**Product:** compact autonomous mobile robot with a lifting deck

**Who needs it**
- Machine builders who move carts between stations and fit their own attachments on top. They want a finished, safe base.

**Carts and space**
- Carts have 340 mm clear height and 620 mm between the legs. Raise them at least 25 mm off the floor within 5 s.
- Payload 150 kg, centred on the deck.
- Length up to 850 mm overall; turn round unladen in a 1.25 m aisle.
- Mass up to 120 kg.

**Driving**
- 1.8 m/s, reached within 3 s fully loaded.
- Dry, level indoor floors with ridges up to 4 mm; IP20.
- 6 h between charges at a mean 140 W, from a 26.4 V supply.

**Charging dock (existing)**
- Two sprung floor contacts, 44 mm apart across the travel direction, meet the robot 6 mm above the floor and give 98 A.
- The dock's coded magnet lies 82 mm behind the contacts' centre.

**Safety**
- EN ISO 3691-4.
- Detect people over at least 240° around the forward direction, no higher than 200 mm above the floor.
- Emergency stop within reach at front and rear.
- One person can push a dead robot away with less than 100 N.
- The body's top edge takes a 200 N lean without lasting damage.

**Attachments**
- M6 fixing points, 26.4 V at 10 A, Ethernet and a link to the stop circuit.

**Service**
- Worn wheels are changed without disturbing the electronics.

**Volume and cost**
- 400 a year.
- Works cost up to €12,000, for a price near €20,000.

---

**What the cart leaves me**

Coordinates: x across, y toward the rear, z up from the floor, origin under the body's centre.

1. **Height.** I set the deck at 308 mm and the stroke at 62 mm. The deck rises to 370 mm, which lifts a 340 mm cart by 30 mm. From the floor up the stack is: lower body to 165, an open slot for the scanner to 206, a 4 mm tray, 84 mm for the lift, an 8 mm lift frame and a 6 mm deck.

2. **Loads.** Robot and payload weigh 257 kg. The moving deck adds about 13.5 kg, so the lift carries 163.5 × 9.81 = 1,600 N.

**Four points on the floor, no springs**

3. **Wheels.** Two driven wheels stand behind the middle, at y 156, with a pair of passive omni wheels at each front corner, at y −280.
   - A 125 mm swivel castor with 40 mm trail would sweep a 205 mm circle at each corner. An omni pair needs a well of 91 × 129 mm and does not swing round on reversing.
   - Drive wheels in the middle with castors at both ends would turn in less space. On a rigid frame, though, the end castors can lift the drive wheels off an uneven floor.

4. **Wheel loads.** The battery sits ahead of the drives. I estimate that two thirds of the robot's weight still rests on the drive wheels. Loaded, they carry about 168 kg and the front about 89 kg. If one front pair hangs free, the other takes 880 N and one drive wheel about 1.2 kN. The forks are welded over a setting bar to keep all wheels in one plane within 0.5 mm.

5. **Drive.** Each motor gives 1.25 N m through a 10:1 reducer: 1.25 × 10 × 0.92 = 11.5 N m, with a 32 N m peak.
   - Thrust is 2 × 11.5 / 0.0825 = 279 N. Less 50 N for rolling at 2%, this accelerates 257 kg at 0.89 m/s².
   - Two 6005 bearings carry each wheel, so its load stays out of the gears. The outer one sees 1,160 × 48 / 24 = 2.3 kN, and a 300 N side force at the tyre adds 300 × 82.5 / 24 = 1.0 kN, against a static rating near 6.5 kN.
   - At peak torque the wheel key bears 2,560 N / (3 × 18 mm²) = 47 MPa on aluminium.
   - The 2 N m brakes act through the reducers: 2 × 20 / 0.0825 = 485 N, or 1.9 m/s².

**One scanner must see round the body**

6. **Slot and wedge.** Two scanners at opposite corners would see all round, but would double a costly bought part. I hang one 270° scanner at the front centre, its window between z 181 and 200. The core behind it is a wedge whose walls run back at 45°, parallel to the edges of the view. Inside the core, side plates and a bulkhead carry the upper body. The core walls stop 1 mm below the tray and take no payload.

**Lifting 62 mm out of 84 mm**

7. **Mechanism.** One screw turns two cross shafts with four bell cranks, linked by tie rods.
   - Four jack screws need 62 mm of travel plus nut and bearings. They would not fit in 84 mm without entering the slot, and need a drive between them.
   - A scissor with 400 mm arms, folded to 40 mm, needs about ten times the load, or 16 kN.
   - Lever and lifting crank are both 44 mm long and stand at right angles, so before friction the screw force stays within 4% of the lifted load throughout the stroke.

8. **Lift drive.** 4 N m on a 4 mm lead at 35% efficiency gives 4 × 2π / 0.004 × 0.35 = 2,200 N, at 15 mm/s. The screw locks itself. The lever's end moves along an arc, so the whole actuator swivels on two pins.

9. **Tray overhang.** With the deck down, the front rollers carry 53% of the load, 853 N, 259 mm ahead of the side plates' top edges. Without help from the narrower bulkhead between, that is 853 N × 259 mm = 221 N m, and two 5 × 34 mm ribs alone would see at most 221,000 / 1,927 = 115 MPa. Tray and ribs are S355.

**Mass and money choose the materials**

10. **Metal.** The frame is welded from S235, 4 to 10 mm thick. Deck and lift frame are aluminium. In steel the deck would add 11 kg and the frame about 6 kg, and the robot would pass 120 kg.

11. **Processes at 400 a year.**
    - *Frame, tray, core and brackets:* laser-cut sheet, with tabs that locate the main frame plates for welding. Drive seats and tray holes are finished after welding.
    - *Shells:* brushed 304, with four rolled corners each. The upper band has one rear seam. The lower shell is split into a front part, a rear part and a flat cover beside each drive wheel. The cover is 146 + 2 × 40 = 226 mm long, so that its two feet reach the pan on either side of the wheel's well.
    - *Shafts and drive housings:* turned. *Bearing blocks:* milled 6061.
    - *Fenders, scanner sill, cable clamp:* printed PA12, without tools.
    - *Dedicated tooling:* kept to a few pieces, such as the tyre, the extruded rim and the camera gasket.

12. **Bought.** Battery, motor parts, reducers, brakes, encoders, omni wheels, lift motor and screw, bearings, drives, contactors, safety controller, computer and sensors.

**Power, cables and the dock**

13. **Battery.** 26.4 V × 40 Ah = 1,056 Wh, or 7.5 h at 140 W.

14. **Charging.** Two copper pads lie 6 mm above the floor. A contactor joins the plus pad to the battery only while the dock's magnet is read; the minus pad is wired straight to the minus bar. Battery and pad cables are 25 mm².

15. **Moving leads.** The deck's three cables hang in clamped loops long enough for the stroke. The leads between base and upper body unplug at a harness block, at the lift motor and at the deck's sockets.

16. **Dead robot.** A small backup battery lifts the wheel brakes while a rear button is held, even with the main battery flat.

**Assembly**

1. Weld, machine and coat the frame.
2. Fit charge contacts, contactors and servo drives to the pan.
3. Push in the bench-built drive units, leads first, then fit fan and camera.
4. Strap in the battery and fit the electronics tray.
5. Set the core on its posts.
6. Build lift, scanner and upper band on the tray. Lower it on and fix it with ten screws.
7. Fit the deck and raise both parts of the lower shell from below. Put on drive wheels, fenders and wheel covers from the side, raise the omni wheels from below, and close both oval panels.

**Service**

- Drive wheel: wheel cover off by two M4 screws from below, fender off, then one central screw. A lower shell in one piece would have to come down first, with the controls in both panels unplugged.
- Omni pair: two M5 screws from below.
- The power board's fuses and the upper-body plugs: under the deck plate.

**Check against the brief**

- Payload 150 kg: met; lift rated 2,200 N against 1,600 N.
- Cart height and lift: met, 308 mm lowered and 30 mm off the floor. Full stroke takes 4.1 s.
- Between cart legs: met, 550 mm.
- Length: met, 762 mm over the stop buttons.
- Turning: met for space. The front corner sweeps √(175² + 426²) + 100 = 561 mm, a 1.12 m circle. That the reversing cut-off lets the robot turn on the spot is to be tested.
- Mass: met, 107 kg.
- Speed: met, 2.0 m/s; 1.8 m/s is reached in about 2 s.
- Ridges: 2 mm remains under the pads; climbing to be tested.
- IP20: to be tested. The pan's vents are 6 mm wide.
- Running time and supply: met on nominal capacity, 7.5 h against 6 h. How long the ageing battery keeps the 80% this needs is to be worked out.
- Dock: pad height, spacing and magnet position met; heating at 98 A to be tested. The switch reads 25 mm but sits 27.5 mm above the floor: it must come lower, unless the buyer confirms a magnet that stands at least 2.5 mm proud.
- Field of view: met without a cart, 270° below 200 mm. A cart's front legs stand in the view; their shadows are to be worked out once the buyer gives their places.
- Stops: one at each end, but only 88 mm above the floor; reach with a cart on top to be tested. If it fails, a higher stop is needed.
- EN ISO 3691-4: to be tested, with stopping distance, the reversing cut-off and the tail's swing in turns. The scanner leaves the rear unguarded, so the safety controller doesn't let the robot reverse (see the last trade-off).
- Pushing: rolling is estimated at 50 N; the drag of reducers and motors has to be added, and the total tested.
- Edge load: met for a downward lean. If one long lug takes it all, 200 N × 30 mm / 41 mm³ = 146 MPa, below yield for 304. An inward lean isn't shown: its arm is 82 mm, or 400 MPa in one lug. How band, rim and deck share it must be worked out, or the lugs strengthened.
- Attachments: met, with five M6 points, 12 A, Ethernet and stop link.
- Wheel change: met. The front wheels come out downward. The drive wheels, 165 mm across, come out sideways through the 226 mm that their covers leave open, and every cable stays plugged in.
- Cost: not costed; the €12,000 still needs a priced parts list. One scanner, one lift motor and laser-cut sheet serve it.

**Trade-offs I accept**

- Without suspension, a wheel can lose load on a poor floor. Grip and braking with one drive wheel unloaded stay open, and must be worked out before release.
- The battery comes out only after the upper body and core.
- All five M6 points lie in the deck's rear half, so an attachment's front only rests on the deck.
- The scanner does not cover the rear. A range sensor there helps navigation but is no safety device, so the robot could back into people. The safety controller therefore cuts the drives as soon as the two wheel speeds add up to backward travel. The middle between the wheels moves at half that sum, so backing is caught even if one wheel stands still. That turns on the spot don't trip the cut-off is to be tested. Carts and dock have to be left forwards; that stations and dock are open ahead is still to be checked.

design.py (build123d, millimetres) builds the pieces and their assembly, and ends with product, the parts list, where each made piece names the folder of its shop programs. Its other words: bodies: what moves as one, the first standing still; joins: how the copies of a body hold; joints: a tree, each at 0 in the pose drawn; holds_by: the pair that keeps a setting, or hand, or load; stops: copies that meet at the end of a range; loops: pins that close a linkage; couples: gears, screws, belts and cables; rolls: how it runs on the floor; cables: drawn only; order: each copy with the way it comes from, and how far; show: about six seconds of the product at work; along: threaded on before the wire is fixed; carries: the load of its use; yearly: how many are made in a year; spec: the ratings, loads, sizes and flows of such a product; drives: what moves each axis; tools: tool points with their payload; unit: two parts of one bought reducer or screw. Part 1 of 4:

FILE: design.py
"""Compact autonomous mobile robot with a lifting deck: 740 x 550 x 308, 107 kg, 150 kg payload.

The front is toward -y and the robot's left toward +x.
"""

import functools
import math

from build123d import *


# Body
LENGTH, WIDTH, HEIGHT, CORNER = 740, 550, 308, 100
SIDES = (-1, 1)
SHELL_T, SHELL_BOTTOM, SHELL_TOP = 2, 27, 165
FLOOR_T, FLOOR_TOP, FLOOR_GAP = 2, 163, 1.5
SLOT_TOP, BAND_BOTTOM, BAND_TOP, BAND_T = 206, 220, 298, 1.5
RIM_SLOPE, RIM_W, RIM_LIP, RIM_PLAY, RIM_GAP = 9, 10.5, 10, 0.2, 0.4
DIFFUSER_T, DIFFUSER_GAP = 4, 0.4
LED_INSET, LED_W, LED_T = 12, 8, 2
DECK_T, DECK_INSET = 6, RIM_W + 2
DECK_BOTTOM = HEIGHT - DECK_T


def four(x, y):
    return [(sx * x, sy * y) for sy in SIDES for sx in SIDES]


def pairs(*points):
    return [(side * x, y) for x, y in points for side in SIDES]


def around(radius, count, start=0):
    angles = [math.radians(start + 360 * k / count) for k in range(count)]
    return [(radius * math.cos(a), radius * math.sin(a)) for a in angles]


def about(centre, points):
    return [(centre[0] + x, centre[1] + y) for x, y in points]


DECK_SCREWS = [*four(224, 320), *four(133, 325), *four(73, 325), *pairs((230, 191), (237, -3), (237, -175))]
ATTACHMENT_POINTS = [(0, 342), *pairs((120, 342), (243, 170))]
INTERFACE_AT, INTERFACE_PITCH = (62, 230), (102, 142)
LID_SCREWS = four(INTERFACE_PITCH[0] / 2, INTERFACE_PITCH[1] / 2)
INTERFACE_SCREWS = about(INTERFACE_AT, LID_SCREWS)
LID_EDGE, LID_GAP, LEDGE_W = 9, 0.4, 8  # those four screws hold a flush lid over the attachment sockets
LID_NOTCH = (20, 6)  # a fingernail hooks under the lid here
CLEARANCE = {3: 3.4, 4: 4.5, 5: 5.5, 6: 6.6, 8: 9}  # ISO 273, medium

# Oval panels
PANEL_L, PANEL_H, PANEL_Z, PANEL_GAP = 250, 74, 88.5, 0.5
PANEL_SCREWS = four(63, 30)
WINDOW_L, WINDOW_H, GASKET_W, GASKET_T = 93, 25, 6, 8
STOP_X, COLLAR_D, COLLAR_BARREL, COLLAR_DEPTH, STOP_HOLE = 87, 64, 58, 16, 22.3
STOP_HEAD, STOP_RISE, STOP_DEEP, STOP_TRAVEL, COLLAR_MOUTH = 30, 27, 28, 4, 55
RANGER_D, BUTTON_D, CHARGE_SOCKET_D, CHARGE_SOCKET_X = 18, 16, 24, -92
BUTTONS = {"power": (-42, 15), "release": (-42, -15), "reset": (35, 0)}
CAMERA_SIZE, CAMERA_Y, CAMERA_Z, CAMERA_PITCH = (90, 25, 25), -360, 86, 45
CAMERA_LENSES = [(-32, 11), (-12, 16), (18, 12), (34, 7)]

# Core in the scanner slot
CORE_X, CORE_REAR, CORE_NOSE, CORE_CORNER, NOSE_R, CORE_T, CORE_SEAM = 250, 340, -242, 45, 30, 2, 1
CORE_KNEE = CORE_NOSE + CORE_X
CORE_TOP = SLOT_TOP - 1  # the walls stand clear of the tray and take none of the payload
WALL_HOLE_AT, WALL_HOLE_D = (269, 172), 4
NOSE_HOLE_AT, NOSE_HOLE_D = (230, 5), 3  # along the slanted wall from the breaker, and above the floor
HATCH_Y, HATCH_Z, HATCH_GAP, HATCH_PLAY, HATCH_R = (27, 114), (168, 202), 1.5, 0.6, 4
MAGNET_D, MAGNET_T, MAGNET_Y, SERVICE_PORT_Y, SERVICE_PORT_D = 8, 2, (68, 104), 46, 14
NAIL_WINDOW = (11, 20)  # behind the cover's front edge
HATCH_MIDDLE = sum(HATCH_Z) / 2
BREAKER_ALONG, BREAKER_FACE, BREAKER_H, BREAKER_SEAM = 38, (-21, 16), 39, 15
BREAKER_SCREWS, LATCH_PIN = pairs((26.5, 5), (26.5, 24)), (-13, 30.5)
FENDER_R, FENDER_W, FENDER_T, ARCH_R = 93.5, 15.5, 2, 87
WHEEL_GAP, FENDER_PLAY, FENDER_GAP, FENDER_LIP = 88, 0.3, 0.5, (10, 2.5)  # the wheel comes out through a gap in the slot's floor
SCANNER_Y, SCANNER_W, SCANNER_TOP, HOOD_D, HOOD_Z, CAP_D, CAP_Z = -315, 60, 272, 58, 200, 31, (170, 181)
SCANNER_SCREWS = pairs((20, 244))
SCANNER_SOCKETS = pairs((12, 262))  # Ethernet; supply and safety outputs
SILL_SIZE, SILL_Y, SILL_PEGS, SILL_PEG_D = (76, 28, 5), -326, pairs((25, 0)), 12
PLUG_AT, PLUG_D, PLUG_HOLE = (-64, -319), 34, 28

# Lugs and feet inside the shells
SHORT_LUG_T, LONG_LUG_T, LUG_W, SHORT_LUG, LONG_LUG, LUG_END, RIM_SCREW_INSET = 5, 4, 18, 24, 37, 7, 6
FOOT_T, FOOT_W, FOOT_REACH, FOOT_END, FLOOR_SCREW_INSET = 3, 40, 24, 9, 39
LONG_LUG_NOTCH = RIM_SCREW_INSET - BAND_T
SHELL_FEET = [(-1, 0, -100), (1, 0, -100), (-1, 0, 20), (1, 0, 20), (0, -1, -100), (0, -1, 100), (0, 1, -152), (0, 1, 152),
              (-1, 0, 63), (-1, 0, 249), (1, 0, 63), (1, 0, 249)]  # six on the lower shell, two on its rear part, and two on each wheel cover
WHEEL_COVER_Y, WHEEL_COVER_GAP = (43, 269), 0.5  # the wheel's well and a foot at each end
FLOOR_POSTS = [(-1, 0, -175), (1, 0, -175), (0, -1, -132), (0, -1, 132), (0, 1, -132), (0, 1, 132)]
BAND_LUGS = [(-1, 0, -100), (1, 0, -100), (-1, 0, 35), (1, 0, 35), (0, -1, -100), (0, -1, 100), (0, 1, -150), (0, 1, 150)]
CORNER_LUG, CORNER_LUG_W = 27, 36  # short and wide: these four carry what stands on the rim
BAND_SPACER_H, BAND_SPACER_D, BAND_SPACER_SHANK, BAND_FLOAT = 14, 14, 7, 1.5  # the band floats on its screws, and is centred on the deck
BAND_WASHER = (4.3, 12, 1.6)


def on_wall(lug, inset):
    """A lug (outward x, outward y, place along its wall) gives the point that lies so far inside the outline."""
    nx, ny, along = lug
    return (nx * (WIDTH / 2 - inset), along) if nx else (along, ny * (LENGTH / 2 - inset))


def on_corners(inset):
    reach = (CORNER - inset) / math.sqrt(2)
    return four(WIDTH / 2 - CORNER + reach, LENGTH / 2 - CORNER + reach)


PAN_SCREWS = [on_wall(foot, SHELL_T + FOOT_REACH) for foot in SHELL_FEET]
FLOOR_SCREWS = [on_wall(post, FLOOR_SCREW_INSET) for post in FLOOR_POSTS]
BAND_SCREWS = [on_wall(lug, BAND_T + LONG_LUG) for lug in BAND_LUGS] + on_corners(BAND_T + CORNER_LUG)
RIM_SCREWS = [on_wall(lug, RIM_SCREW_INSET) for lug in BAND_LUGS]

# Wheels
WHEEL_D, WHEEL_W, WHEEL_X, AXLE_Y, RIM_D, DISH_D, TYRE_SHOULDER = 165, 36, 242, 156, 150, 140, 6.5
AXLE_Z = WHEEL_D / 2
TREAD_GROOVES, TREAD_GROOVE, TREAD_POCKETS, TREAD_POCKET = (-11, 11), (4, 2), 12, (8, 3)  # across and deep: the tread is keyed into the core
OMNI_D, OMNI_W, OMNI_X, OMNI_Y, OMNI_ROLLERS, ROLLER_D, ROLLER_L = 125, 43, 185.5, -280, 8, 20, 26
OMNI_Z = OMNI_D / 2
OMNI_AXLE_D, OMNI_CORE_D, OMNI_SHIM = 12, 20, 2.5
FORK_SPAN = 2 * (OMNI_W + OMNI_SHIM)  # the chassis is unsprung: the forks are welded over a setting bar of this length, which sets all wheels in one plane within 0.5
AXLE_FLAT, AXLE_PROUD, AXLE_PLAY = 1.5, 2, 0.2

# Welded base frame
PAN_BOTTOM, PAN_T, PAN_INSET, WELL_L, OMNI_WELL_L = 30, 4, 4, 146, OMNI_D + 4
PAN_TOP = PAN_BOTTOM + PAN_T
TAB_L, TAB_PLAY = 24, 0.2
PLATE_X, PLATE_T, PLATE_TABS, PLATE_STEP_Y, PLATE_STEP_Z = 204, 8, (-150, 0, AXLE_Y, 265), 58, 150
MOUNT = PLATE_X + PLATE_T
RIB_Y, RIB_TOP, BULKHEAD_Y, REAR_BULKHEAD_Y, REAR_BULKHEAD_TOP, CROSS_TABS = -214, 110, -20, 300, 190, (-150, 150)
BULKHEAD_UPPER, BULKHEAD_FLANGE, BULKHEAD_NOTCH = 150, 40, (40, 188)
BULKHEAD_HOLES, REAR_HOLES, GROMMET_HOLE = [(-95, 172), (0, 162), (95, 172)], [(50, 168), (56, 104)], 32
STRIP_W, STRIP_END = 41, 292
FORK_T, FORK_NOSE = 10, 22
OMNI_SCREW_X, OMNI_AXLE_L = (FORK_SPAN + FORK_T) / 2, FORK_SPAN + 2 * (FORK_T + AXLE_PROUD)
TRAY_BOLTS = pairs((228, 75), (228, 125), (228, 280))
BULKHEAD_SCREWS = pairs((60, 10), (130, 10))
VENT_SLOT, VENT_PITCH, VENT_COUNT, VENTS_AT = (6, 30), 14, 7, [(0, 340), (-120, 160), (120, 160)]

# Drive unit: its z is the distance from the robot's middle plane
DRIVE_D, DRIVE_FLANGE_D, DRIVE_FLANGE_T, NOSE_D, NOSE_END, RATIO = 88, 124, 8, 60, 234, 10
DRIVE_BOLTS, DRIVE_DOWELS, DOWEL_D, DOWEL_L = around(54, 4, 45), pairs(*around(54, 1, 20)), 6, 16
LEAD_NOTCH = (20, 70)  # wide, and its end from the axle: a wired drive passes the side plate with its leads laid flat
DOWEL_TIGHT, DOWEL_FREE = DOWEL_D - 0.02, DOWEL_D + 0.03
HUB_BEARING, MOTOR_BEARING, THRUST_BEARING = (25, 47, 12), (12, 28, 8), (12, 32, 10)  # 6005, 6001, 7201
H7, K5, BUSH_GRIP = 0.01, 0.01, 0.04  # on the diameter: outer rings slide in, inner rings are pressed on; a wrapped bush over its seat
HUB_START, HUB_LIP_D, INNER_BEARING_Z, SPACER_D, SPACER_L = 184, 42, 188, 30, 12
OUTER_BEARING_Z = INNER_BEARING_Z + HUB_BEARING[2] + SPACER_L
CIRCLIP_Z = OUTER_BEARING_Z + HUB_BEARING[2]
CIRCLIP_GROOVE, CIRCLIP_T, SEAL_W = (49.5, 1.85), 1.75, 7  # DIN 472 47 x 1.75; seal 30 x 47 x 7
WEB_Z, WEB_T, DISC_T, END_WASHER = CIRCLIP_Z + SPACER_L, 20, 3, (8.4, 35, 5)
STUB_D, STUB_START = 20, 165
# DIN 6885: width, height, length, depth in the shaft. The first two have square ends; at 32 N m their flanks bear 47 MPa in aluminium and 80 in steel
WHEEL_KEY, STUB_KEY, MOTOR_KEY = (8, 7, 18, 4), (6, 6, 16, 3.5), (3, 3, 12, 1.8)
WHEEL_KEY_Z, STUB_KEY_Z, MOTOR_KEY_Z = WEB_Z + WEB_T / 2, STUB_START + STUB_KEY[2] / 2 + 0.5, (69, 154.5)
WHEEL_KEYSEAT, STUB_KEYSEAT = ((width, height, length + width, depth) for width, height, length, depth in (WHEEL_KEY, STUB_KEY))  # their round ends lie beyond the keys
REDUCER_START, REDUCER_SCREWS, MOTOR_SCREWS, MOTOR_SPIGOT_D = 146, around(37, 4), around(22, 4, 45), 34
MOTOR_START, MOTOR_WALL_Z, MOTOR_LIP_D, LEAD_HOLE_Z, LEAD_HOLE_D, MOTOR_LEAD, ENCODER_LEAD = 94, 136, 23, 102, 9, 7, 5
STATOR_D, STATOR_BORE, STATOR_Z, STATOR_L, WINDING_L, STATOR_SLOTS, ROTOR_BORE, ROTOR_L, AIR_GAP = 70, 51, 111, 18, 28, 18, 40, 22, 0.6
ROTOR_Z = STATOR_Z + (STATOR_L - ROTOR_L) / 2
ROTOR_SHAFT_D, ROTOR_NECK_D, ROTOR_SHAFT_Z = 10, 16, (30, 162)
SHIELD_START, SHIELD_SPIGOT, SHIELD_SCREWS = 81, 3, around(39.5, 6, 30)
SHIELD_END = MOTOR_START + SHIELD_SPIGOT
FLOATING_SEAT, PRELOAD_ROOM, PRELOAD_WASHER, PRELOAD_WAVES = MOTOR_BEARING[1] + 0.02, 1.5, (21, 27, 0.3), 3
PRELOAD_Z = SHIELD_END - MOTOR_BEARING[2] - PRELOAD_ROOM
BRAKE_D, BRAKE_L, BRAKE_SCREWS = 76, 37, around(33, 3, 60)
BRAKE_START = SHIELD_START - BRAKE_L
ENCODER_D, ENCODER_L, ENCODER_SCREWS = 44, 18, around(17, 2, 90)
ENCODER_START = BRAKE_START - ENCODER_L
COVER_D, COVER_T, COVER_R, COVER_GAP, COVER_HOLE_Z, COVER_HOLE_D = 84, 1.5, 4, 0.5, 37, 13
ENCODER_SOCKET = (8, 36)  # M8, and its mouth from the axis: the 10 mm plug goes in through the cover's hole

# Lift
STROKE, CRANK, TIE_ARM, SHAFT_Z, SHAFT_Y = 62, 44, 32, 260, (-170, 260)
SWING = math.degrees(math.asin(STROKE / 2 / CRANK))
CRANK_REACH = CRANK * math.cos(math.radians(SWING))
TIE_Y, TIE_Z = -TIE_ARM * math.sin(math.radians(SWING)), SHAFT_Z + TIE_ARM * math.cos(math.radians(SWING))
ROLLER_Z, SCREW_Z, NUT_Y = SHAFT_Z - STROKE / 2, SHAFT_Z - CRANK_REACH, SHAFT_Y[1] + STROKE / 2
TRAY_T = 4
TRAY_TOP = SLOT_TOP + TRAY_T
MOTOR_WINDOW, NUT_WINDOW, SERVICE_WINDOW = (32, -112, 205), (42, 200, 324), (93, 162, 33, 227)
SERVICE_CHAMFER = 45  # leaves metal where the tray's front overhang meets the side plates
TRAY_RIB_X, TRAY_RIB_T, TRAY_RIB_H, TRAY_RIB_L, TRAY_RIB_TABS = 198, 5, 34, 600, (-230, 0, 230)
RIB_HOLE_AT, RIB_HOLE_D = (90, TRAY_TOP + 16), 18
SHAFT_D, JOURNAL_D, SQUARE, SQUARE_PLAY = 25, 20, 14, 0.14
BLOCK_X, BLOCK_T, BLOCK_W, BLOCK_PITCH, SHAFT_BUSH = 170, 24, 44, 26, (20, 23, 20, 30, 1.5)
CRANK_X, CRANK_T, CRANK_RADII = 212, 10, (17, 12, 9)
CAM_ROLLER_D, CAM_ROLLER_W = 22, 12
TIE_X, TIE_T, TIE_W, TIE_BUSH = CRANK_X - 7, 6, 18, (8, 10, 6)
LEVER_X, LEVER_T, LEVER_RADII, LEVER_BUSH = 23, 8, (21, 12), (10, 12, 8)
NUT_SIZE, LEAD, SCREW_D, SCREW_END = (44, 32, 28), 4, 16, 316  # Tr16 x 4
TRUNNION_Y, TRUNNION_X, TRUNNION_T, TRUNNION_W, TRUNNION_PITCH, TRUNNION_BUSH = 105, 32, 16, 56, 40, (10, 12, 11, 18, 1)
THRUST_W, THRUST_L, THRUST_BORE, THRUST_SCREWS, RETAINER_T = 60, 70, 28, around(24, 4, 45), 4
TRUNNION_PIN_L, TRUNNION_SEAT, TRUNNION_TIGHT = 30, 15, TRUNNION_BUSH[0] - 0.04  # pressed so deep against a gauge, a pin bears 68 MPa at 3 kN of thrust
LIFT_MOTOR_D, LIFT_MOTOR_L, LIFT_SHAFT_D, LIFT_SHAFT_L, COUPLING_D, COUPLING_L, LIFT_SOCKET_X = 56, 165, 10, 24, 24, 30, 34
SHOE_X, SHOE_T, SHOE_W, SHOE_SLOT, SHOE_LUG, SHOE_PITCH, POST_OFFSET = 237, 25, 56, 40, 62, 28, 46
SHOE_Y = [y - (CRANK + CRANK_REACH) / 2 for y in SHAFT_Y]
POST_D, POST_HEAD, GUIDE_BUSH, REST_PAD = 16, (22, 5), (16, 18, 12), (28, 3)
POST_PLAY, POST_SPIGOT, POST_FLATS = 0.3, (12, 3.5), 19  # the play takes up 0.1 degrees of lean
SHOE_HOLE, SHOE_SEAT = 7.5, (14, 5)  # the shoes float under the frame, and are tightened where their posts put them
POSTS = pairs(*[(SHOE_X, y - POST_OFFSET) for y in SHOE_Y])
POST_L = REST_PAD[1] + GUIDE_BUSH[2] + STROKE + 1
BLOCK_SCREWS = pairs(*[(BLOCK_X + BLOCK_T / 2, y + s * BLOCK_PITCH / 2) for y in SHAFT_Y for s in SIDES])
TRUNNION_SCREWS = pairs(*[(TRUNNION_X + TRUNNION_T / 2, TRUNNION_Y + s * TRUNNION_PITCH / 2) for s in SIDES])
BLOCK_DOWELS, BLOCK_DOWEL_L = pairs(*[(BLOCK_X + BLOCK_T / 2, y) for y in SHAFT_Y], (TRUNNION_X + TRUNNION_T / 2, TRUNNION_Y)), 12
SHOE_SCREWS = pairs(*[(SHOE_X, y + s * SHOE_PITCH / 2) for y in SHOE_Y for s in SIDES])
LIMIT_X, LIMIT_SIZE, LIMIT_SETTING, LIMIT_SCREWS = 53, (22, 24, 26), 3, [(2, -7), (2, 7)]
SHOULDER_HEAD = 1.6  # a shoulder screw's head over its shoulder's diameter
SHOULDER_THREADS = {8: (6, 11), 10: (8, 13)}  # ISO 7379: thread and its length, by the shoulder's diameter
LIMIT_BEYOND = LIMIT_SIZE[1] / 2  # half the head of the nut's pin stands before a switch's face at each end of the stroke
LIMIT_SWITCHES = [(LIMIT_X, NUT_Y + LIMIT_BEYOND), (LIMIT_X, NUT_Y - STROKE - LIMIT_BEYOND)]
FRAME_T, FRAME_WINDOW, FRAME_BARS, FRAME_BAR_W = 8, (221, 312), (-208, 10, 125), 36
FRAME_BOTTOM = DECK_BOTTOM - FRAME_T
SKIRT_INSET, SKIRT_T, SKIRT_BOTTOM = DECK_INSET + 0.5, 2, 231
SOCKET_D, SOCKET_PITCH, SOCKET_Y, SOCKET_Z = 16, 23, 175, 274
INTERFACE_T, INTERFACE_W, INTERFACE_FOOT, INTERFACE_BOLTS = 3, 100, 143, pairs((41, 151))
DECK_LEADS, LOOP_Z = [(-108, 159, 5), (-128, 153, 5), (-150, 156, 7)], 268  # x, y and diameter where they pass the tray
CLAMP_Y, CLAMP_W, CLAMP_H, CLAMP_FOOT = 156, 20, 12, (10, 5)
CLAMP_SCREWS = [(-172, CLAMP_Y), (-83, CLAMP_Y)]
TRIM_T, TRIM_LIP = 1.2, 3
HARNESS_AT, HARNESS_SIZE, HARNESS_SCREWS, HARNESS_PITCH, HARNESS_WAYS = (72, 100), (24, 66, 24), [(0, -38), (0, 38)], 9, 7

# Electrics
BATTERY_SIZE, BATTERY_Y, BATTERY_POSTS = (290, 184, 116), -116, pairs((60, 0))
BATTERY_TOP = PAN_TOP + BATTERY_SIZE[2]
POST_SHOULDER, POST_TOP, FUSE_SIZE, FUSE_NUT_H = 8, 32, (22, 22, 12), 10
FUSE_COLLAR, FUSE_LUG = (10.2, 6), (10.5, 16)  # the nut's insulating collar, across and long; hole and palm of the lug that it centres
BATTERY_GRIPS, BATTERY_GRIP = pairs((115, 0)), (24, 70, 18)
TERMINAL_HOLE, TERMINAL_B, TERMINAL_T, TERMINAL_L, TERMINAL_TUBE, TERMINAL_INNER, TERMINAL_BARREL = 8.4, 14, 2, 34, 9, 7, 13  # ring terminal 25 mm2, M8
PAD_LUG_REACH, PAD_LUG_RISE = 14, 17
STRAP_Y, STRAP_W, STRAP_T, STRAP_FOOT = (-170, -60), 30, 2, 32
CUSHION_X, CUSHION_SIZE, CUSHION_FITTED = 115, (40, 28, 3), 2
STRAP_SCREW_X = BATTERY_SIZE[0] / 2 + STRAP_FOOT - 10
GROUND_CLEARANCE, DOCK_Y, DOCK_SIZE, DOCK_SCREWS, DOCK_SEAT, DOCK_WINDOW = 6, 48, (124, 120), four(51, 45), (10, 4), (72, 88)
PAD_X, PAD_SIZE, PAD_SCREWS, PAD_STUD_Y, PAD_POST_H, PAD_POST_ROOM = 22, (32, 110, 8), [(0, -36), (0, 36)], 14, 24, 25
PAD_STUDS, PAD_LUG_Z = pairs((PAD_X, PAD_STUD_Y)), GROUND_CLEARANCE + PAD_SIZE[2] + PAD_POST_H
PAD_LEAD_IN, DOCK_SWITCH_AT, DOCK_SWITCH_D = 6, (0, 130), 18
CONTACTOR_STUD, CONTACTOR_COIL = 11, 12
CONTACTORS, CONTACTOR_SCREWS, CONTACTOR_H = [(122, 62), (175, 62), (-175, 62)], [(0, -27), (0, 27)], 60
BUS_BARS, BUS_SCREWS, BUS_PITCH, BUS_H = [(-105, 46), (82, 46)], [(-17, -11), (-17, 33)], 22, 28  # an 18 mm socket turns between the barriers
BUS_STUDS = [BUS_PITCH * k for k in range(-2, 3)]
BACKUP_AT, BACKUP_SIZE, BACKUP_SCREWS = (78, -264), (70, 84, 42), pairs((41, 0))
SERVO_DRIVES, SERVO_SIZE, SERVO_SCREWS = [(-122, 256), (0, 256), (122, 256)], (112, 76, 18), pairs((51, 0))
SERVO_SOCKETS, SERVO_SOCKET = (22, 44), (18, 14, 6)
SHELF_Z, SHELF_T, SHELF_X, SHELF_Y, SHELF_LIP = 144, 2, 199, (92, 297), 14
SHELF_TOP = SHELF_Z + SHELF_T
SHELF_POSTS, SHELF_WINDOW = pairs((190, 104), (190, 281)), (-24, 48, 204, 280)
COMPUTER_AT, COMPUTER_SIZE, COMPUTER_SCREWS, PORT_PITCH = (-105, 238), (130, 92, 48), four(73, 28), 14
SAFETY_AT, SAFETY_SIZE, SAFETY_SCREWS = (116, 238), (100, 88, 48), pairs((58, 0))
IMU_AT, IMU_SIZE, IMU_SCREWS = (0, AXLE_Y), (32, 32, 14), pairs((22, 0))
BOARD_T, BOARD_RISE, BOARD_EDGE = 1.6, 8, 5
POWER_BOARD_AT, POWER_BOARD_SIZE, LIGHT_BOARD_AT, LIGHT_BOARD_SIZE = (-106, 146), (156, 84), (112, 146), (90, 64)
POWER_BOARD_HOLES, LIGHT_BOARD_HOLES = (four(size[0] / 2 - BOARD_EDGE, size[1] / 2 - BOARD_EDGE) for size in (POWER_BOARD_SIZE, LIGHT_BOARD_SIZE))
POWER_BOARD_HOLES += [(0, side * (POWER_BOARD_SIZE[1] / 2 - BOARD_EDGE)) for side in SIDES]
POWER_PLUGS = {"supply": (-59, 33), "attachment": (-44, 10), "computer": (62, -24), "safety": (25, 35), "lights": (46, 35), "fan": (60, 35),
               "precharge": (-34, -35), "button": (-13, -35), "backup": (15, -35), "release": (32, -35), "brakes": (48, -35)}
LIGHT_PLUGS = {"supply": (-27, 24), "computer": (-6, 24), "strip": (27, -24), "speaker": (-27, -24)}
BOARD_POSTS = about(POWER_BOARD_AT, POWER_BOARD_HOLES) + about(LIGHT_BOARD_AT, LIGHT_BOARD_HOLES)
SHELF_NUTS = about(COMPUTER_AT, COMPUTER_SCREWS) + about(SAFETY_AT, SAFETY_SCREWS) + about(IMU_AT, IMU_SCREWS)
EAR_T, FAN_Z, FAN_SIZE, FAN_SCREWS = 3, 140, (60, 25), four(25, 25)
SPEAKER_AT, SPEAKER_D, SPEAKER_SCREWS = (-70, -270), 66, pairs((39, 0))
BRACKET_T, BRACKET_FOOT, BRACKET_SCREWS = 2, 30, pairs((20, 20))
ANTENNAS, ANTENNA_SIZE = pairs((240, -40)), (16, 70, 3)
CAMERA_BACK, SCANNER_BACK = CAMERA_Y + CAMERA_SIZE[2], SCANNER_Y + SCANNER_W / 2
CAMERA_FOOT_SCREWS, SCANNER_FOOT_SCREWS = about((0, CAMERA_BACK), BRACKET_SCREWS), about((0, SCANNER_BACK), BRACKET_SCREWS)
STRAP_BOLTS = pairs(*[(STRAP_SCREW_X, y) for y in STRAP_Y])
PAD_BOLTS = [p for side in SIDES for p in about((side * PAD_X, 0), PAD_SCREWS)]
LIMIT_BOLTS = [p for at in LIMIT_SWITCHES for p in about(at, LIMIT_SCREWS)]
PAN_UNITS = [(CONTACTORS, CONTACTOR_SCREWS), (BUS_BARS, BUS_SCREWS), (SERVO_DRIVES, SERVO_SCREWS), ([SPEAKER_AT], SPEAKER_SCREWS), ([BACKUP_AT], BACKUP_SCREWS)]
PAN_UNIT_SCREWS = [p for places, screws in PAN_UNITS for at in places for p in about(at, screws)]


# Features that many pieces share; each works on the part that is being built

UP = (Align.CENTER, Align.CENTER, Align.MIN)
CUT = Mode.SUBTRACT
CENTRE = [(0, 0)]


def rod(d, z0, z1, at=CENTRE, plane=Plane.XY, mode=Mode.ADD):
    with Locations(*[plane.location * Pos(x, y, z0) for x, y in at]):
        Cylinder(d / 2, z1 - z0, align=UP, mode=mode)


def bore(d, z0, z1, at=CENTRE, plane=Plane.XY):
    rod(d, z0, z1, at, plane, CUT)


def block(xs, ys, zs, mode=Mode.ADD):
    with Locations((min(xs), min(ys), min(zs))):
        Box(abs(xs[1] - xs[0]), abs(ys[1] - ys[0]), abs(zs[1] - zs[0]), align=Align.MIN, mode=mode)


def window(xs, ys, radius=0, mode=CUT):
    """A rectangle in the sketch that is being drawn."""
    size = abs(xs[1] - xs[0]), abs(ys[1] - ys[0])
    with Locations((sum(xs) / 2, sum(ys) / 2)):
        RectangleRounded(*size, radius, mode=mode) if radius else Rectangle(*size, mode=mode)


def holes(d, at):
    with Locations(*at):
        Circle(d / 2, mode=CUT)


def countersink(size, z, at, down=True):
    """A 90 degree seat for an ISO 10642 head."""
    wide, narrow = 1.12 * size, CLEARANCE[size] / 2
    with Locations(*[Location((x, y, z), (180 * down, 0, 0)) for x, y in at]):
        Cone(wide, narrow, wide - narrow, align=UP, mode=CUT)


def lead_in(part, size, *rims):
    """Chamfers the round edges about the z axis that have these (diameter, z)."""
    rounds = [e for e in part.edges().filter_by(GeomType.CIRCLE) if math.hypot(e.arc_center.X, e.arc_center.Y) < 1e-3]
    chamfer([e for e in rounds for d, z in rims if abs(2 * e.radius - d) < 1e-3 and abs(e.arc_center.Z - z) < 1e-3], size)


def outline(inset, mode=Mode.ADD):
    RectangleRounded(WIDTH - 2 * inset, LENGTH - 2 * inset, CORNER - inset, mode=mode)


def hoop(inset, thickness, z):
    """The section of a band that follows the body's outline."""
    with BuildSketch(Plane.XY.offset(z), mode=Mode.PRIVATE) as section:
        outline(inset)
        outline(inset + thickness, CUT)
    return section.sketch


def core_outline(inset):
    """The wedge-nosed core between the shells."""
    x, rear, nose = CORE_X - inset, CORE_REAR - inset, CORE_NOSE + inset * math.sqrt(2)
    with BuildSketch(mode=Mode.PRIVATE) as core:
        Polygon((0, nose), (x, nose + x), (x, rear), (-x, rear), (-x, nose + x), align=None)
        fillet(core.vertices().group_by(Axis.Y)[-1], CORE_CORNER - inset)
        fillet(core.vertices().group_by(Axis.Y)[0], NOSE_R - inset)
    return core.sketch


def folded(plane, middle, thickness):
    """The section of a sheet folded square along its middle line, with an inside radius of one thickness."""
    points = [Vector(p) for p in middle]
    normals = [Vector(a.Y - b.Y, b.X - a.X).normalized() * thickness / 2 for a, b in zip(points, points[1:])]
    shifts = [normals[0], *(a + b for a, b in zip(normals, normals[1:])), normals[-1]]
    with BuildSketch(plane, mode=Mode.PRIVATE) as section:
        Polygon(*[p - s for p, s in zip(points, shifts)], *[p + s for p, s in zip(points, shifts)][::-1], align=None)
        for k in range(1, len(points) - 1):
            turn = math.copysign(1, normals[k - 1].cross(normals[k]).Z)
            for way, radius in ((turn, thickness), (-turn, 2 * thickness)):
                fillet(section.vertices().sort_by_distance(points[k] + shifts[k] * way)[0], radius)
    return section.sketch


def arm(hub, tip, length, angle):
    """A tapered arm from a hub at the origin to a round tip, in the sketch that is being drawn."""
    lean = (hub - tip) / length
    across = math.sqrt(1 - lean ** 2)
    Circle(hub)
    with Locations(Rot(0, 0, angle)):
        Polygon((hub * lean, -hub * across), (length + tip * lean, -tip * across), (length + tip * lean, tip * across), (hub * lean, hub * across), align=None)
        with Locations((length, 0)):
            Circle(tip)


def keyseat(key, d, z):
    """The outline of a parallel key's seat in a shaft, on its floor at +y."""
    with BuildSketch(Plane((0, d / 2 - key[3], z), x_dir=(0, 0, 1), z_dir=(0, 1, 0)), mode=Mode.PRIVATE) as seat:
        SlotOverall(key[2], key[0])
    return seat.sketch


def keyway_top(key, d):
    return d / 2 + key[1] - key[3] + 0.3


def keyed_bore(d, key, z0, z1):
    bore(d, z0, z1)
    block((-key[0] / 2, key[0] / 2), (0, keyway_top(key, d)), (z0, z1), CUT)


def tabs(places, z, depth):
    for place in places:
        window((place - TAB_L / 2, place + TAB_L / 2), (z - depth, z), mode=Mode.ADD)


def tab_slots(along, across, thickness, lengthwise):
    long, wide = (along - TAB_L / 2 - TAB_PLAY, along + TAB_L / 2 + TAB_PLAY), (across - TAB_PLAY / 2, across + thickness + TAB_PLAY / 2)
    window(*((wide, long) if lengthwise else (long, wide)))


def inner_face(side, x, thickness):
    """The lower x of a plate that stands from x outward on that side."""
    return x if side > 0 else -x - thickness


def place(point, way=(0, 0, 1), x=None):
    return Plane(point, z_dir=way, x_dir=x).location if x else Plane(point, z_dir=way).location


def sideways(x, y=0, z=0):
    return place((x, y, z), (1, 0, 0), (0, 1, 0))


def facing(x, y, z):
    return place((x, y, z), (0, -1, 0), (1, 0, 0))


PANELS = [facing(0, -LENGTH / 2, PANEL_Z), Rot(0, 0, 180) * facing(0, -LENGTH / 2, PANEL_Z)]
BREAKER_WALL = Plane((-CORE_X + BREAKER_ALONG / math.sqrt(2), CORE_KNEE - BREAKER_ALONG / math.sqrt(2), FLOOR_TOP), x_dir=(1, -1, 0), z_dir=(-1, -1, 0))


# Base frame

def make_base_pan():
    with BuildPart() as pan:
        with BuildSketch():
            outline(PAN_INSET)
            for side in SIDES:
                window((side * MOUNT, side * WIDTH), (AXLE_Y - WELL_L / 2, AXLE_Y + WELL_L / 2), 5)
                window((side * OMNI_X - FORK_SPAN / 2, side * OMNI_X + FORK_SPAN / 2), (OMNI_Y - OMNI_WELL_L / 2, OMNI_Y + OMNI_WELL_L / 2), 12)
                with Locations((side * OMNI_X, OMNI_Y)):
                    RectangleRounded(OMNI_AXLE_L + 4, OMNI_AXLE_D + 4, 2, mode=CUT)  # wheels and axle come out downward
                for y in PLATE_TABS:
                    tab_slots(y, inner_face(side, PLATE_X, PLATE_T), PLATE_T, True)
            for x in CROSS_TABS:
                for y in (BULKHEAD_Y, REAR_BULKHEAD_Y):
                    tab_slots(x, y, PAN_T, False)
                tab_slots(x / 2, RIB_Y, PAN_T, False)
            with Locations((0, DOCK_Y)):
                RectangleRounded(*DOCK_WINDOW, 8, mode=CUT)
            with Locations(*VENTS_AT), GridLocations(VENT_PITCH, 0, VENT_COUNT, 1):
                SlotOverall(VENT_SLOT[1], VENT_SLOT[0], rotation=90, mode=CUT)
            with Locations(SPEAKER_AT), GridLocations(VENT_PITCH, 0, 3, 1):
                SlotOverall(VENT_SLOT[1], VENT_SLOT[0], rotation=90, mode=CUT)
            with Locations(*four(PANEL_SCREWS[0][0], LENGTH / 2)):
                RectangleRounded(LUG_W + 6, 2 * (SHELL_T + SHORT_LUG_T + 2), 3, mode=CUT)  # the panels' lugs pass as the shell is let down
            holes(4, PAN_SCREWS + FLOOR_SCREWS + STRAP_BOLTS + SHELF_POSTS + about((0, DOCK_Y), DOCK_SCREWS) + PAN_UNIT_SCREWS + CAMERA_FOOT_SCREWS)
            holes(DOCK_SWITCH_D + 0.4, [DOCK_SWITCH_AT])
        extrude(amount=PAN_T)
    return pan.part


def make_side_plate():
    front, rear, top = RIB_Y + PAN_T, REAR_BULKHEAD_Y + PAN_T, SLOT_TOP - PLATE_T
    with BuildPart() as plate:
        with BuildSketch() as face:
            Polygon((front, PAN_TOP), (rear, PAN_TOP), (rear, top), (PLATE_STEP_Y, top), (PLATE_STEP_Y, PLATE_STEP_Z), (BULKHEAD_Y - 10, PLATE_STEP_Z), (front, RIB_TOP - 30), align=None)
            fillet(face.vertices().sort_by_distance((PLATE_STEP_Y, PLATE_STEP_Z, 0))[0], 10)
            tabs(PLATE_TABS, PAN_TOP, PAN_T)
            window((PLATE_STEP_Y + 30, rear - 30), (PLATE_STEP_Z, top - 18), 12)
            holes(60, [(25, 92), (-70, 84)])
            holes(44, [(268, 92)])
            with Locations((AXLE_Y, AXLE_Z)):
                holes(DRIVE_D + 0.6, CENTRE)
                with Locations((LEAD_NOTCH[1] / 2, 0)):
                    SlotOverall(LEAD_NOTCH[1], LEAD_NOTCH[0], mode=CUT)
                holes(8, DRIVE_BOLTS)
                holes(DOWEL_TIGHT, DRIVE_DOWELS)
        extrude(amount=PLATE_T)
    return plate.part


def make_top_strip():
    with BuildPart() as strip:
        with BuildSketch():
            window((PLATE_X, PLATE_X + STRIP_W), (PLATE_STEP_Y, STRIP_END), 3, Mode.ADD)
            holes(8, [p for p in TRAY_BOLTS if p[0] > 0])
            with Locations((POSTS[-1][0] + 10, POSTS[-1][1])):
                SlotCenterToCenter(20, 18, mode=CUT)  # clears the guide post's screw
        extrude(amount=PLATE_T)
    return strip.part


def make_centre_bulkhead():
    top = SLOT_TOP - PAN_T / 2
    with BuildPart() as bulkhead:
        with BuildSketch():
            window((-PLATE_X, PLATE_X), (PAN_TOP, PLATE_STEP_Z), mode=Mode.ADD)
            tabs(CROSS_TABS, PAN_TOP, PAN_T)
            for x in (-135, 0, 135):
                window((x - 48, x + 48), (PAN_TOP + 25, PLATE_STEP_Z - 28), 12)
        extrude(amount=PAN_T)
        extrude(folded(Plane.YZ, [(PLATE_STEP_Z, PAN_T / 2), (top, PAN_T / 2), (top, PAN_T - BULKHEAD_FLANGE)], PAN_T), BULKHEAD_UPPER, both=True)
        block((-BULKHEAD_NOTCH[0], BULKHEAD_NOTCH[0]), (BULKHEAD_NOTCH[1], SLOT_TOP), (-BULKHEAD_FLANGE, PAN_T), CUT)  # the lift motor passes
        bore(GROMMET_HOLE, 0, PAN_T, BULKHEAD_HOLES)
        bore(4, -SLOT_TOP, PAN_T - SLOT_TOP, [(x, BULKHEAD_Y + PAN_T - y) for x, y in BULKHEAD_SCREWS], Plane.XZ)
    return bulkhead.part


def make_rear_bulkhead():
    with BuildPart() as bulkhead:
        with BuildSketch():
            window((-PLATE_X, PLATE_X), (PAN_TOP, REAR_BULKHEAD_TOP), mode=Mode.ADD)
            tabs(CROSS_TABS, PAN_TOP, PAN_T)
            holes(GROMMET_HOLE, REAR_HOLES)
            holes(FAN_SIZE[0] - 4, [(0, FAN_Z)])
            holes(4, about((0, FAN_Z), FAN_SCREWS))
        extrude(amount=PAN_T)
    return bulkhead.part


def make_front_rib():
    reach = OMNI_X + FORK_SPAN / 2 + FORK_T + 6
    with BuildPart() as rib:
        with BuildSketch() as face:
            window((-reach, reach), (PAN_TOP, RIB_TOP), mode=Mode.ADD)
            fillet(face.vertices().group_by(Axis.Y)[-1], 6)
            tabs([x / 2 for x in CROSS_TABS], PAN_TOP, PAN_T)
            with Locations(*pairs((62, (PAN_TOP + RIB_TOP) / 2))):
                SlotOverall(100, 36, mode=CUT)
        extrude(amount=PAN_T)
    return rib.part


def make_fork_plate():
    """The axle bears on the end of a slot that is open downward."""
    seat = OMNI_Z + (OMNI_AXLE_D - 0.04) / 2
    with BuildPart() as plate:
        with BuildSketch() as face:
            Polygon((OMNI_Y - FORK_NOSE - 10, PAN_TOP), (RIB_Y, PAN_TOP), (RIB_Y, RIB_TOP - 8), (OMNI_Y - FORK_NOSE, OMNI_Z + FORK_NOSE), align=None)
            fillet(face.vertices().sort_by_distance((OMNI_Y - FORK_NOSE, OMNI_Z + FORK_NOSE, 0))[0], 16)
            with Locations((OMNI_Y, PAN_TOP)):
                SlotOverall(2 * (seat - PAN_TOP), OMNI_AXLE_D + AXLE_PLAY, rotation=90, mode=CUT)
        extrude(amount=FORK_T)
        bore(5, -seat - 13.5, -OMNI_Z, [(OMNI_Y, FORK_T / 2)], Plane.XZ)
    return plate.part


# Front wheels

def make_omni_axle(flats=True):
    """A screw through each end draws it up into its fork."""
    d, end = OMNI_AXLE_D - 0.04, OMNI_AXLE_L / 2
    with BuildPart() as axle:
        rod(d, -end, end)
        lead_in(axle, 0.5, (d, -end), (d, end))
        if flats:
            for side in SIDES:
                block((-d, d), (-d, AXLE_FLAT - OMNI_AXLE_D / 2), (side * FORK_SPAN / 2, side * end), CUT)
            bore(CLEARANCE[5], -d, d, [(0, side * OMNI_SCREW_X) for side in SIDES], Plane.XZ)
    return axle.part


def make_omni_wheel():
    radius, row = (OMNI_D - ROLLER_D) / 2, OMNI_W / 4
    end = math.sqrt((OMNI_D / 2) ** 2 - (ROLLER_L / 2) ** 2) - radius
    with BuildPart(mode=Mode.PRIVATE) as roller:
        with BuildSketch():
            with BuildLine():
                Polyline((end, ROLLER_L / 2), (0, ROLLER_L / 2), (0, -ROLLER_L / 2), (end, -ROLLER_L / 2))
                ThreePointArc((end, -ROLLER_L / 2), (ROLLER_D / 2, 0), (end, ROLLER_L / 2))
            make_face()
        revolve(axis=Axis.Y)
        fillet(roller.edges().filter_by(GeomType.CIRCLE).filter_by(lambda e: e.is_closed), 1.5)
        rod(7, -ROLLER_L / 2 - 6, ROLLER_L / 2 + 6, plane=Plane.XZ)
    with BuildPart() as wheel:
        rod(2 * radius - ROLLER_D - 2, -OMNI_W / 2 + 1.5, OMNI_W / 2 - 1.5)
        rod(OMNI_CORE_D + 14, -OMNI_W / 2 + 0.5, OMNI_W / 2 - 0.5)
        for z, phase in ((-row, 0), (row, 180 / OMNI_ROLLERS)):
            with BuildSketch(Plane.XY.offset(z)):
                with PolarLocations(radius - ROLLER_D / 2 - 4, OMNI_ROLLERS, phase + 180 / OMNI_ROLLERS):
                    Polygon((0, -1.5), (21, -8), (21, 8), (0, 1.5), align=None)  # spokes that carry the rollers' pins
            extrude(amount=ROLLER_D / 2 - 3, both=True)
            with Locations((0, 0, z)), PolarLocations(radius, OMNI_ROLLERS, phase):
                add(roller.part)
        bore(OMNI_CORE_D + 0.2, -OMNI_W / 2, OMNI_W / 2)
    return wheel.part


@functools.cache
def make_sleeve(inner, outer, length, flange=0, flange_t=0):
    """A bought bush, spacer or washer; its flange lies below z = 0."""
    with BuildPart() as sleeve:
        rod(outer, 0, length)
        if flange:
            rod(flange, -flange_t, 0)
        bore(inner, -flange_t, length)
    return sleeve.part


def make_bush(inner, outer, *more):
    return make_sleeve(inner, outer + BUSH_GRIP, *more)


# Drive unit

def make_hub_housing():
    seat, face = HUB_BEARING[1] + H7, MOUNT + DRIVE_FLANGE_T
    with BuildPart() as housing:
        rod(DRIVE_D, HUB_START, MOUNT)
        rod(DRIVE_FLANGE_D, MOUNT, face)
        rod(NOSE_D, face, NOSE_END)
        bore(HUB_LIP_D, HUB_START, NOSE_END)
        bore(seat, INNER_BEARING_Z, NOSE_END)
        bore(CIRCLIP_GROOVE[0], CIRCLIP_Z, CIRCLIP_Z + CIRCLIP_GROOVE[1])
        lead_in(housing, 0.8, (DRIVE_D, HUB_START), (HUB_LIP_D, HUB_START), (DRIVE_FLANGE_D, MOUNT), (DRIVE_FLANGE_D, face), (NOSE_D, NOSE_END), (seat, NOSE_END))
        bore(CLEARANCE[8], MOUNT, face, DRIVE_BOLTS)
        bore(DOWEL_FREE, MOUNT, face, four(*DRIVE_DOWELS[1]))  # one pair for each side of the robot
        bore(CLEARANCE[5], HUB_START, face, REDUCER_SCREWS)
    return housing.part


def make_wheel_shaft():
    d, end = HUB_BEARING[0], WEB_Z + WEB_T - 0.5
    with BuildPart() as shaft:
        rod(STUB_D - 0.03, STUB_START, INNER_BEARING_Z - 3)
        rod(SPACER_D, INNER_BEARING_Z - 3, INNER_BEARING_Z)
        rod(d + K5, INNER_BEARING_Z, CIRCLIP_Z)
        rod(d - 0.03, CIRCLIP_Z, end)
        lead_in(shaft, 0.6, (STUB_D - 0.03, STUB_START), (d - 0.03, end))
        bore(8, end - 21, end)
        extrude(keyseat(WHEEL_KEYSEAT, d, WHEEL_KEY_Z), WHEEL_KEY[1], mode=CUT)
        extrude(keyseat(STUB_KEYSEAT, STUB_D, STUB_KEY_Z), STUB_KEY[3], mode=CUT)
    return shaft.part


def make_bearing_spacer():
    with BuildPart() as spacer:
        rod(SPACER_D, 0, SPACER_L)
        bore(HUB_BEARING[0] + 0.05, 0, SPACER_L)
        lead_in(spacer, 0.4, *[(d, SPACER_L) for d in (SPACER_D, HUB_BEARING[0] + 0.05)], (SPACER_D, 0), (HUB_BEARING[0] + 0.05, 0))
    return spacer.part


def tread_keys(middle, mode):
    """Ring grooves in the core's rim take the side load, and drilled pockets the torque; the tread fills both."""
    (width, depth), (d, deep) = TREAD_GROOVE, TREAD_POCKET
    with BuildSketch(mode=Mode.PRIVATE) as grooves:
        Circle(RIM_D / 2 + 1)
        holes(RIM_D - 2 * depth, CENTRE)
    for z in TREAD_GROOVES:
        extrude(grooves.sketch.moved(Pos(0, 0, middle + z - width / 2)), width, mode=mode)
    for x, y in around(1, TREAD_POCKETS):
        rod(d, RIM_D / 2 - deep, RIM_D / 2 + 1, plane=Plane((0, 0, middle), z_dir=(x, y, 0)), mode=mode)


def make_wheel_core(keyed=True):
    inside, outside = WHEEL_X - WHEEL_W / 2, WHEEL_X + WHEEL_W / 2
    with BuildPart() as core:
        rod(RIM_D, inside, outside)
        bore(DISH_D, inside, WEB_Z)
        bore(DISH_D, WEB_Z + WEB_T, outside)
        bore(HUB_BEARING[0], WEB_Z, WEB_Z + WEB_T)
        lead_in(core, 0.6, (HUB_BEARING[0], WEB_Z), (DISH_D, inside), (DISH_D, outside))
        keyed_bore(HUB_BEARING[0], WHEEL_KEY, WEB_Z, WEB_Z + WEB_T)
        if keyed:
            tread_keys(WHEEL_X, CUT)
    return core.part


def make_tyre():
    with BuildPart() as tyre:
        rod(WHEEL_D, -WHEEL_W / 2, WHEEL_W / 2)
        fillet(tyre.edges().filter_by(GeomType.CIRCLE), TYRE_SHOULDER)
        bore(RIM_D, -WHEEL_W / 2, WHEEL_W / 2)
        tread_keys(0, Mode.ADD)
    return tyre.part


def make_wheel_disc():
    with BuildPart() as disc:
        rod(DISH_D - 2, 0, DISC_T)
        bore(CLEARANCE[8], 0, DISC_T)
    return disc.part


def make_motor_housing():
    seat, spigot, top = STATOR_D + 0.05, MOTOR_SPIGOT_D - 0.04, REDUCER_START + 2
    with BuildPart() as housing:
        rod(DRIVE_D, MOTOR_START, REDUCER_START)
        rod(spigot, REDUCER_START, top)
        bore(MOTOR_LIP_D, MOTOR_START, top)
        bore(MOTOR_BEARING[1] + H7, MOTOR_START, MOTOR_WALL_Z + MOTOR_BEARING[2])
        bore(STATOR_D - 2, MOTOR_START, MOTOR_WALL_Z)
        bore(seat, MOTOR_START, STATOR_Z + STATOR_L)
        lead_in(housing, 0.5, (seat, MOTOR_START), (MOTOR_BEARING[1] + H7, MOTOR_WALL_Z), (spigot, top), (DRIVE_D, MOTOR_START), (DRIVE_D, REDUCER_START))
        bore(CLEARANCE[4], MOTOR_WALL_Z, REDUCER_START, MOTOR_SCREWS)
        bore(3, MOTOR_START, MOTOR_START + 9, SHIELD_SCREWS)
        bore(LEAD_HOLE_D, STATOR_D / 2 - 2, DRIVE_D, [(0, LEAD_HOLE_Z)], Plane.YZ)
    return housing.part


def make_rotor_shaft():
    (start, end), journal, d, seat = ROTOR_SHAFT_Z, MOTOR_BEARING[0] + K5, ROTOR_SHAFT_D - 0.02, ROTOR_BORE - 0.04
    with BuildPart() as shaft:
        rod(d, start, end)
        rod(journal, SHIELD_END - MOTOR_BEARING[2] - 1, MOTOR_WALL_Z + MOTOR_BEARING[2] + 1)
        rod(ROTOR_NECK_D, SHIELD_END, MOTOR_WALL_Z)
        rod(ROTOR_BORE + 3, ROTOR_Z - 2, ROTOR_Z)
        rod(seat, ROTOR_Z, ROTOR_Z + ROTOR_L)
        lead_in(shaft, 0.5, (d, start), (d, end), (seat, ROTOR_Z + ROTOR_L), (journal, SHIELD_END - MOTOR_BEARING[2] - 1), (journal, MOTOR_WALL_Z + MOTOR_BEARING[2] + 1))
        for z in MOTOR_KEY_Z:
            extrude(keyseat(MOTOR_KEY, ROTOR_SHAFT_D, z), MOTOR_KEY[1], mode=CUT)
        with Locations(Location((0, 0, start)), Location((0, 0, end), (180, 0, 0))):
            Cone(3 * math.tan(math.radians(30)), 0, 3, align=UP, mode=CUT)  # centres for the grinder
    return shaft.part


def make_end_shield():
    with BuildPart() as shield:
        rod(DRIVE_D, SHIELD_START, MOTOR_START)
        rod(STATOR_D, MOTOR_START, SHIELD_END)
        bore(MOTOR_LIP_D, SHIELD_START, SHIELD_END)
        bore(FLOATING_SEAT, PRELOAD_Z, SHIELD_END)
        lead_in(shield, 0.5, (STATOR_D, SHIELD_END), (FLOATING_SEAT, SHIELD_END), (DRIVE_D, MOTOR_START))
        bore(CLEARANCE[3], SHIELD_START, MOTOR_START, SHIELD_SCREWS)
        countersink(3, SHIELD_START, SHIELD_SCREWS, down=False)
        bore(4, SHIELD_START, SHIELD_START + 10.3, BRAKE_SCREWS)
    return shield.part

def make_brake_cover():
    depth = SHIELD_START - COVER_GAP - ENCODER_START
    with BuildPart(mode=Mode.PRIVATE) as room:
        rod(COVER_D - 2 * COVER_T, 0, depth)
        fillet(room.faces().sort_by(Axis.Z)[0].edges(), COVER_R)
    with BuildPart() as cover:
        rod(COVER_D, -COVER_T, depth)
        fillet(cover.faces().sort_by(Axis.Z)[0].edges(), COVER_R + COVER_T)
        add(room.part, mode=CUT)
        bore(CLEARANCE[3], -COVER_T, 0, ENCODER_SCREWS)
        bore(COVER_HOLE_D, COVER_D / 2 - 5, COVER_D, [(0, COVER_HOLE_Z - ENCODER_START)], Plane.YZ)
    return cover.part


def make_stator_stack():
    with BuildPart() as stack:
        rod(STATOR_D, 0, STATOR_L)
        bore(STATOR_BORE, 0, STATOR_L)
        with PolarLocations(STATOR_BORE / 2 + 4.5, STATOR_SLOTS):
            Box(4.6, 4.6, STATOR_L, align=UP, mode=CUT)
    return stack.part


def make_stator_windings():
    overhang = (WINDING_L - STATOR_L) / 2
    with BuildPart() as windings:
        for z in (-overhang, STATOR_L):
            rod(STATOR_D - 4, z, z + overhang)
        bore(STATOR_BORE + 2.6, -overhang, STATOR_L + overhang)
        lead_in(windings, 1.5, (STATOR_D - 4, -overhang), (STATOR_D - 4, STATOR_L + overhang))
        with PolarLocations(STATOR_BORE / 2 + 4.5, STATOR_SLOTS):
            Box(4.4, 4.4, STATOR_L, align=UP)
    return windings.part


def make_motor_rotor():
    with BuildPart() as rotor:
        rod(STATOR_BORE - 2 * AIR_GAP, 0, ROTOR_L)
        bore(ROTOR_BORE, 0, ROTOR_L)
        with PolarLocations(STATOR_BORE / 2 - AIR_GAP, 20):
            Box(5, 0.5, ROTOR_L, align=UP, mode=CUT)  # between the magnets
    return rotor.part


def make_reducer_ring():
    with BuildPart() as ring:
        rod(DRIVE_D, REDUCER_START, HUB_START)
        rod(HUB_LIP_D - 0.04, HUB_START, HUB_START + 2)
        lead_in(ring, 0.5, (DRIVE_D, REDUCER_START), (DRIVE_D, HUB_START), (HUB_LIP_D - 0.04, HUB_START + 2))
        bore(MOTOR_SPIGOT_D, REDUCER_START, HUB_START + 2)
        bore(62, REDUCER_START + 12, HUB_START - 3)
        bore(4, REDUCER_START, REDUCER_START + 10, MOTOR_SCREWS)
        bore(5, HUB_START - 12, HUB_START, REDUCER_SCREWS)
    return ring.part


def make_reducer_carrier():
    with BuildPart() as carrier:
        rod(61.8, ROTOR_SHAFT_Z[1] + 1.5, HUB_START - 3.2)
        rod(MOTOR_SPIGOT_D - 0.2, HUB_START - 3.2, HUB_START + 0.5)
        keyed_bore(STUB_D, STUB_KEY, STUB_START - 0.3, HUB_START + 0.5)
    return carrier.part


def make_reducer_sun():
    with BuildPart() as sun:
        rod(MOTOR_SPIGOT_D - 0.2, REDUCER_START + 2.4, ROTOR_SHAFT_Z[1] + 1.3)
        keyed_bore(ROTOR_SHAFT_D, MOTOR_KEY, REDUCER_START + 2.4, ROTOR_SHAFT_Z[1] + 0.3)
    return sun.part


def make_brake_body():
    with BuildPart() as body:
        rod(BRAKE_D, BRAKE_START, SHIELD_START - 10.6)  # coil and armature
        rod(BRAKE_D, SHIELD_START - 5, SHIELD_START)  # friction flange
        rod(7, BRAKE_START, SHIELD_START, BRAKE_SCREWS)
        lead_in(body, 0.8, (BRAKE_D, BRAKE_START))
        bore(19, BRAKE_START, SHIELD_START)
        bore(4.3, BRAKE_START, SHIELD_START, BRAKE_SCREWS)
        bore(3, BRAKE_START, BRAKE_START + 8, ENCODER_SCREWS)
    return body.part


def make_brake_disc():
    with BuildPart() as disc:
        rod(57, SHIELD_START - 10.4, SHIELD_START - 5.2)
        rod(18, SHIELD_START - 19, SHIELD_START - 5.2)
        keyed_bore(ROTOR_SHAFT_D, MOTOR_KEY, SHIELD_START - 19, SHIELD_START - 5)
    return disc.part


def make_encoder_body():
    with BuildPart() as body:
        rod(ENCODER_D, ENCODER_START, BRAKE_START)
        rod(ENCODER_SOCKET[0], 0, ENCODER_SOCKET[1], [(0, COVER_HOLE_Z)], Plane.YZ)  # keyed socket for encoder and brake
        bore(16.2, ENCODER_START + 2, BRAKE_START)
        bore(CLEARANCE[3], ENCODER_START, BRAKE_START, ENCODER_SCREWS)
    return body.part


def make_encoder_hub():
    with BuildPart() as hub:
        rod(16, ENCODER_START + 2.2, BRAKE_START - 0.2)
        bore(ROTOR_SHAFT_D - 0.02, ENCODER_START, BRAKE_START)
        block((0, ENCODER_D), (-0.5, 0.5), (ENCODER_START, BRAKE_START), CUT)
    return hub.part


@functools.cache
def make_key(key, form):
    with BuildPart() as bar:
        with BuildSketch():
            SlotOverall(key[2], key[0]) if form == "A" else Rectangle(key[2], key[0])
        extrude(amount=key[1])
    return bar.part


def make_circlip():
    with BuildPart() as clip:
        with BuildSketch():
            Circle(CIRCLIP_GROOVE[0] / 2)
            holes(CIRCLIP_GROOVE[0] - 7, [(0, -0.9)])
            with Locations(*pairs((6, -20.5))):
                Circle(3)
            holes(2.5, pairs((6, -20.5)))
            window((-3, 3), (-30, -10))
        extrude(amount=CIRCLIP_T)
    return clip.part


def make_preload_washer():
    """Its waves, 2.4 high when free, are drawn 0.2 higher than their room; they press on the floating bearing's outer ring."""
    inner, outer, t = PRELOAD_WASHER
    rise, steps = PRELOAD_ROOM + 0.2 - t, 8
    with BuildPart() as washer:
        with BuildLine(mode=Mode.PRIVATE) as rims:
            for d in (inner, outer):
                Spline([(x, y, rise * math.sin(math.pi * k / steps) ** 2) for k, (x, y) in enumerate(around(d / 2, PRELOAD_WAVES * steps))], periodic=True)
        extrude(Face.make_surface_from_curves(*rims.edges()), t, dir=(0, 0, 1))
    return washer.part


def make_shaft_seal():
    with BuildPart() as seal:
        rod(HUB_BEARING[1] + 0.2, 0, SEAL_W)  # its rubber case is oversize
        bore(SPACER_D, 0, SEAL_W)
        with BuildSketch():
            Circle(HUB_BEARING[1] / 2 - 2)
            holes(SPACER_D + 5, CENTRE)
        extrude(amount=SEAL_W - 2, mode=CUT)
    return seal.part


def race(size):
    return size[0] + 0.32 * (size[1] - size[0])


def make_inner_ring(size):
    """With the row of balls, drawn as a rib that runs in the outer ring's groove."""
    with BuildPart() as ring:
        rod(race(size), 0, size[2])
        rod(race(size) + 2.4, size[2] / 2 - 1.5, size[2] / 2 + 1.5)
        bore(size[0], 0, size[2])
    return ring.part


def make_outer_ring(size):
    with BuildPart() as ring:
        rod(size[1], 0, size[2])
        lead_in(ring, 0.3, (size[1], 0), (size[1], size[2]))
        bore(race(size) + 0.6, 0, size[2])
        bore(race(size) + 2.5, size[2] / 2 - 1.55, size[2] / 2 + 1.55)
    return ring.part


# Shells

def shell_wall(*ys):
    """The lower shell's wall, less what lies between these two y."""
    with BuildPart() as shell:
        extrude(hoop(0, SHELL_T, SHELL_BOTTOM), SHELL_TOP - SHELL_BOTTOM)
        with BuildSketch(Plane.XZ):
            with Locations((0, PANEL_Z)):
                SlotOverall(PANEL_L + 2 * PANEL_GAP, PANEL_H + 2 * PANEL_GAP)
        extrude(amount=LENGTH, both=True, mode=CUT)
        block((-WIDTH, WIDTH), ys, (0, HEIGHT), CUT)
    return shell.part


def make_lower_shell():
    return shell_wall(WHEEL_COVER_Y[0] - WHEEL_COVER_GAP, LENGTH)
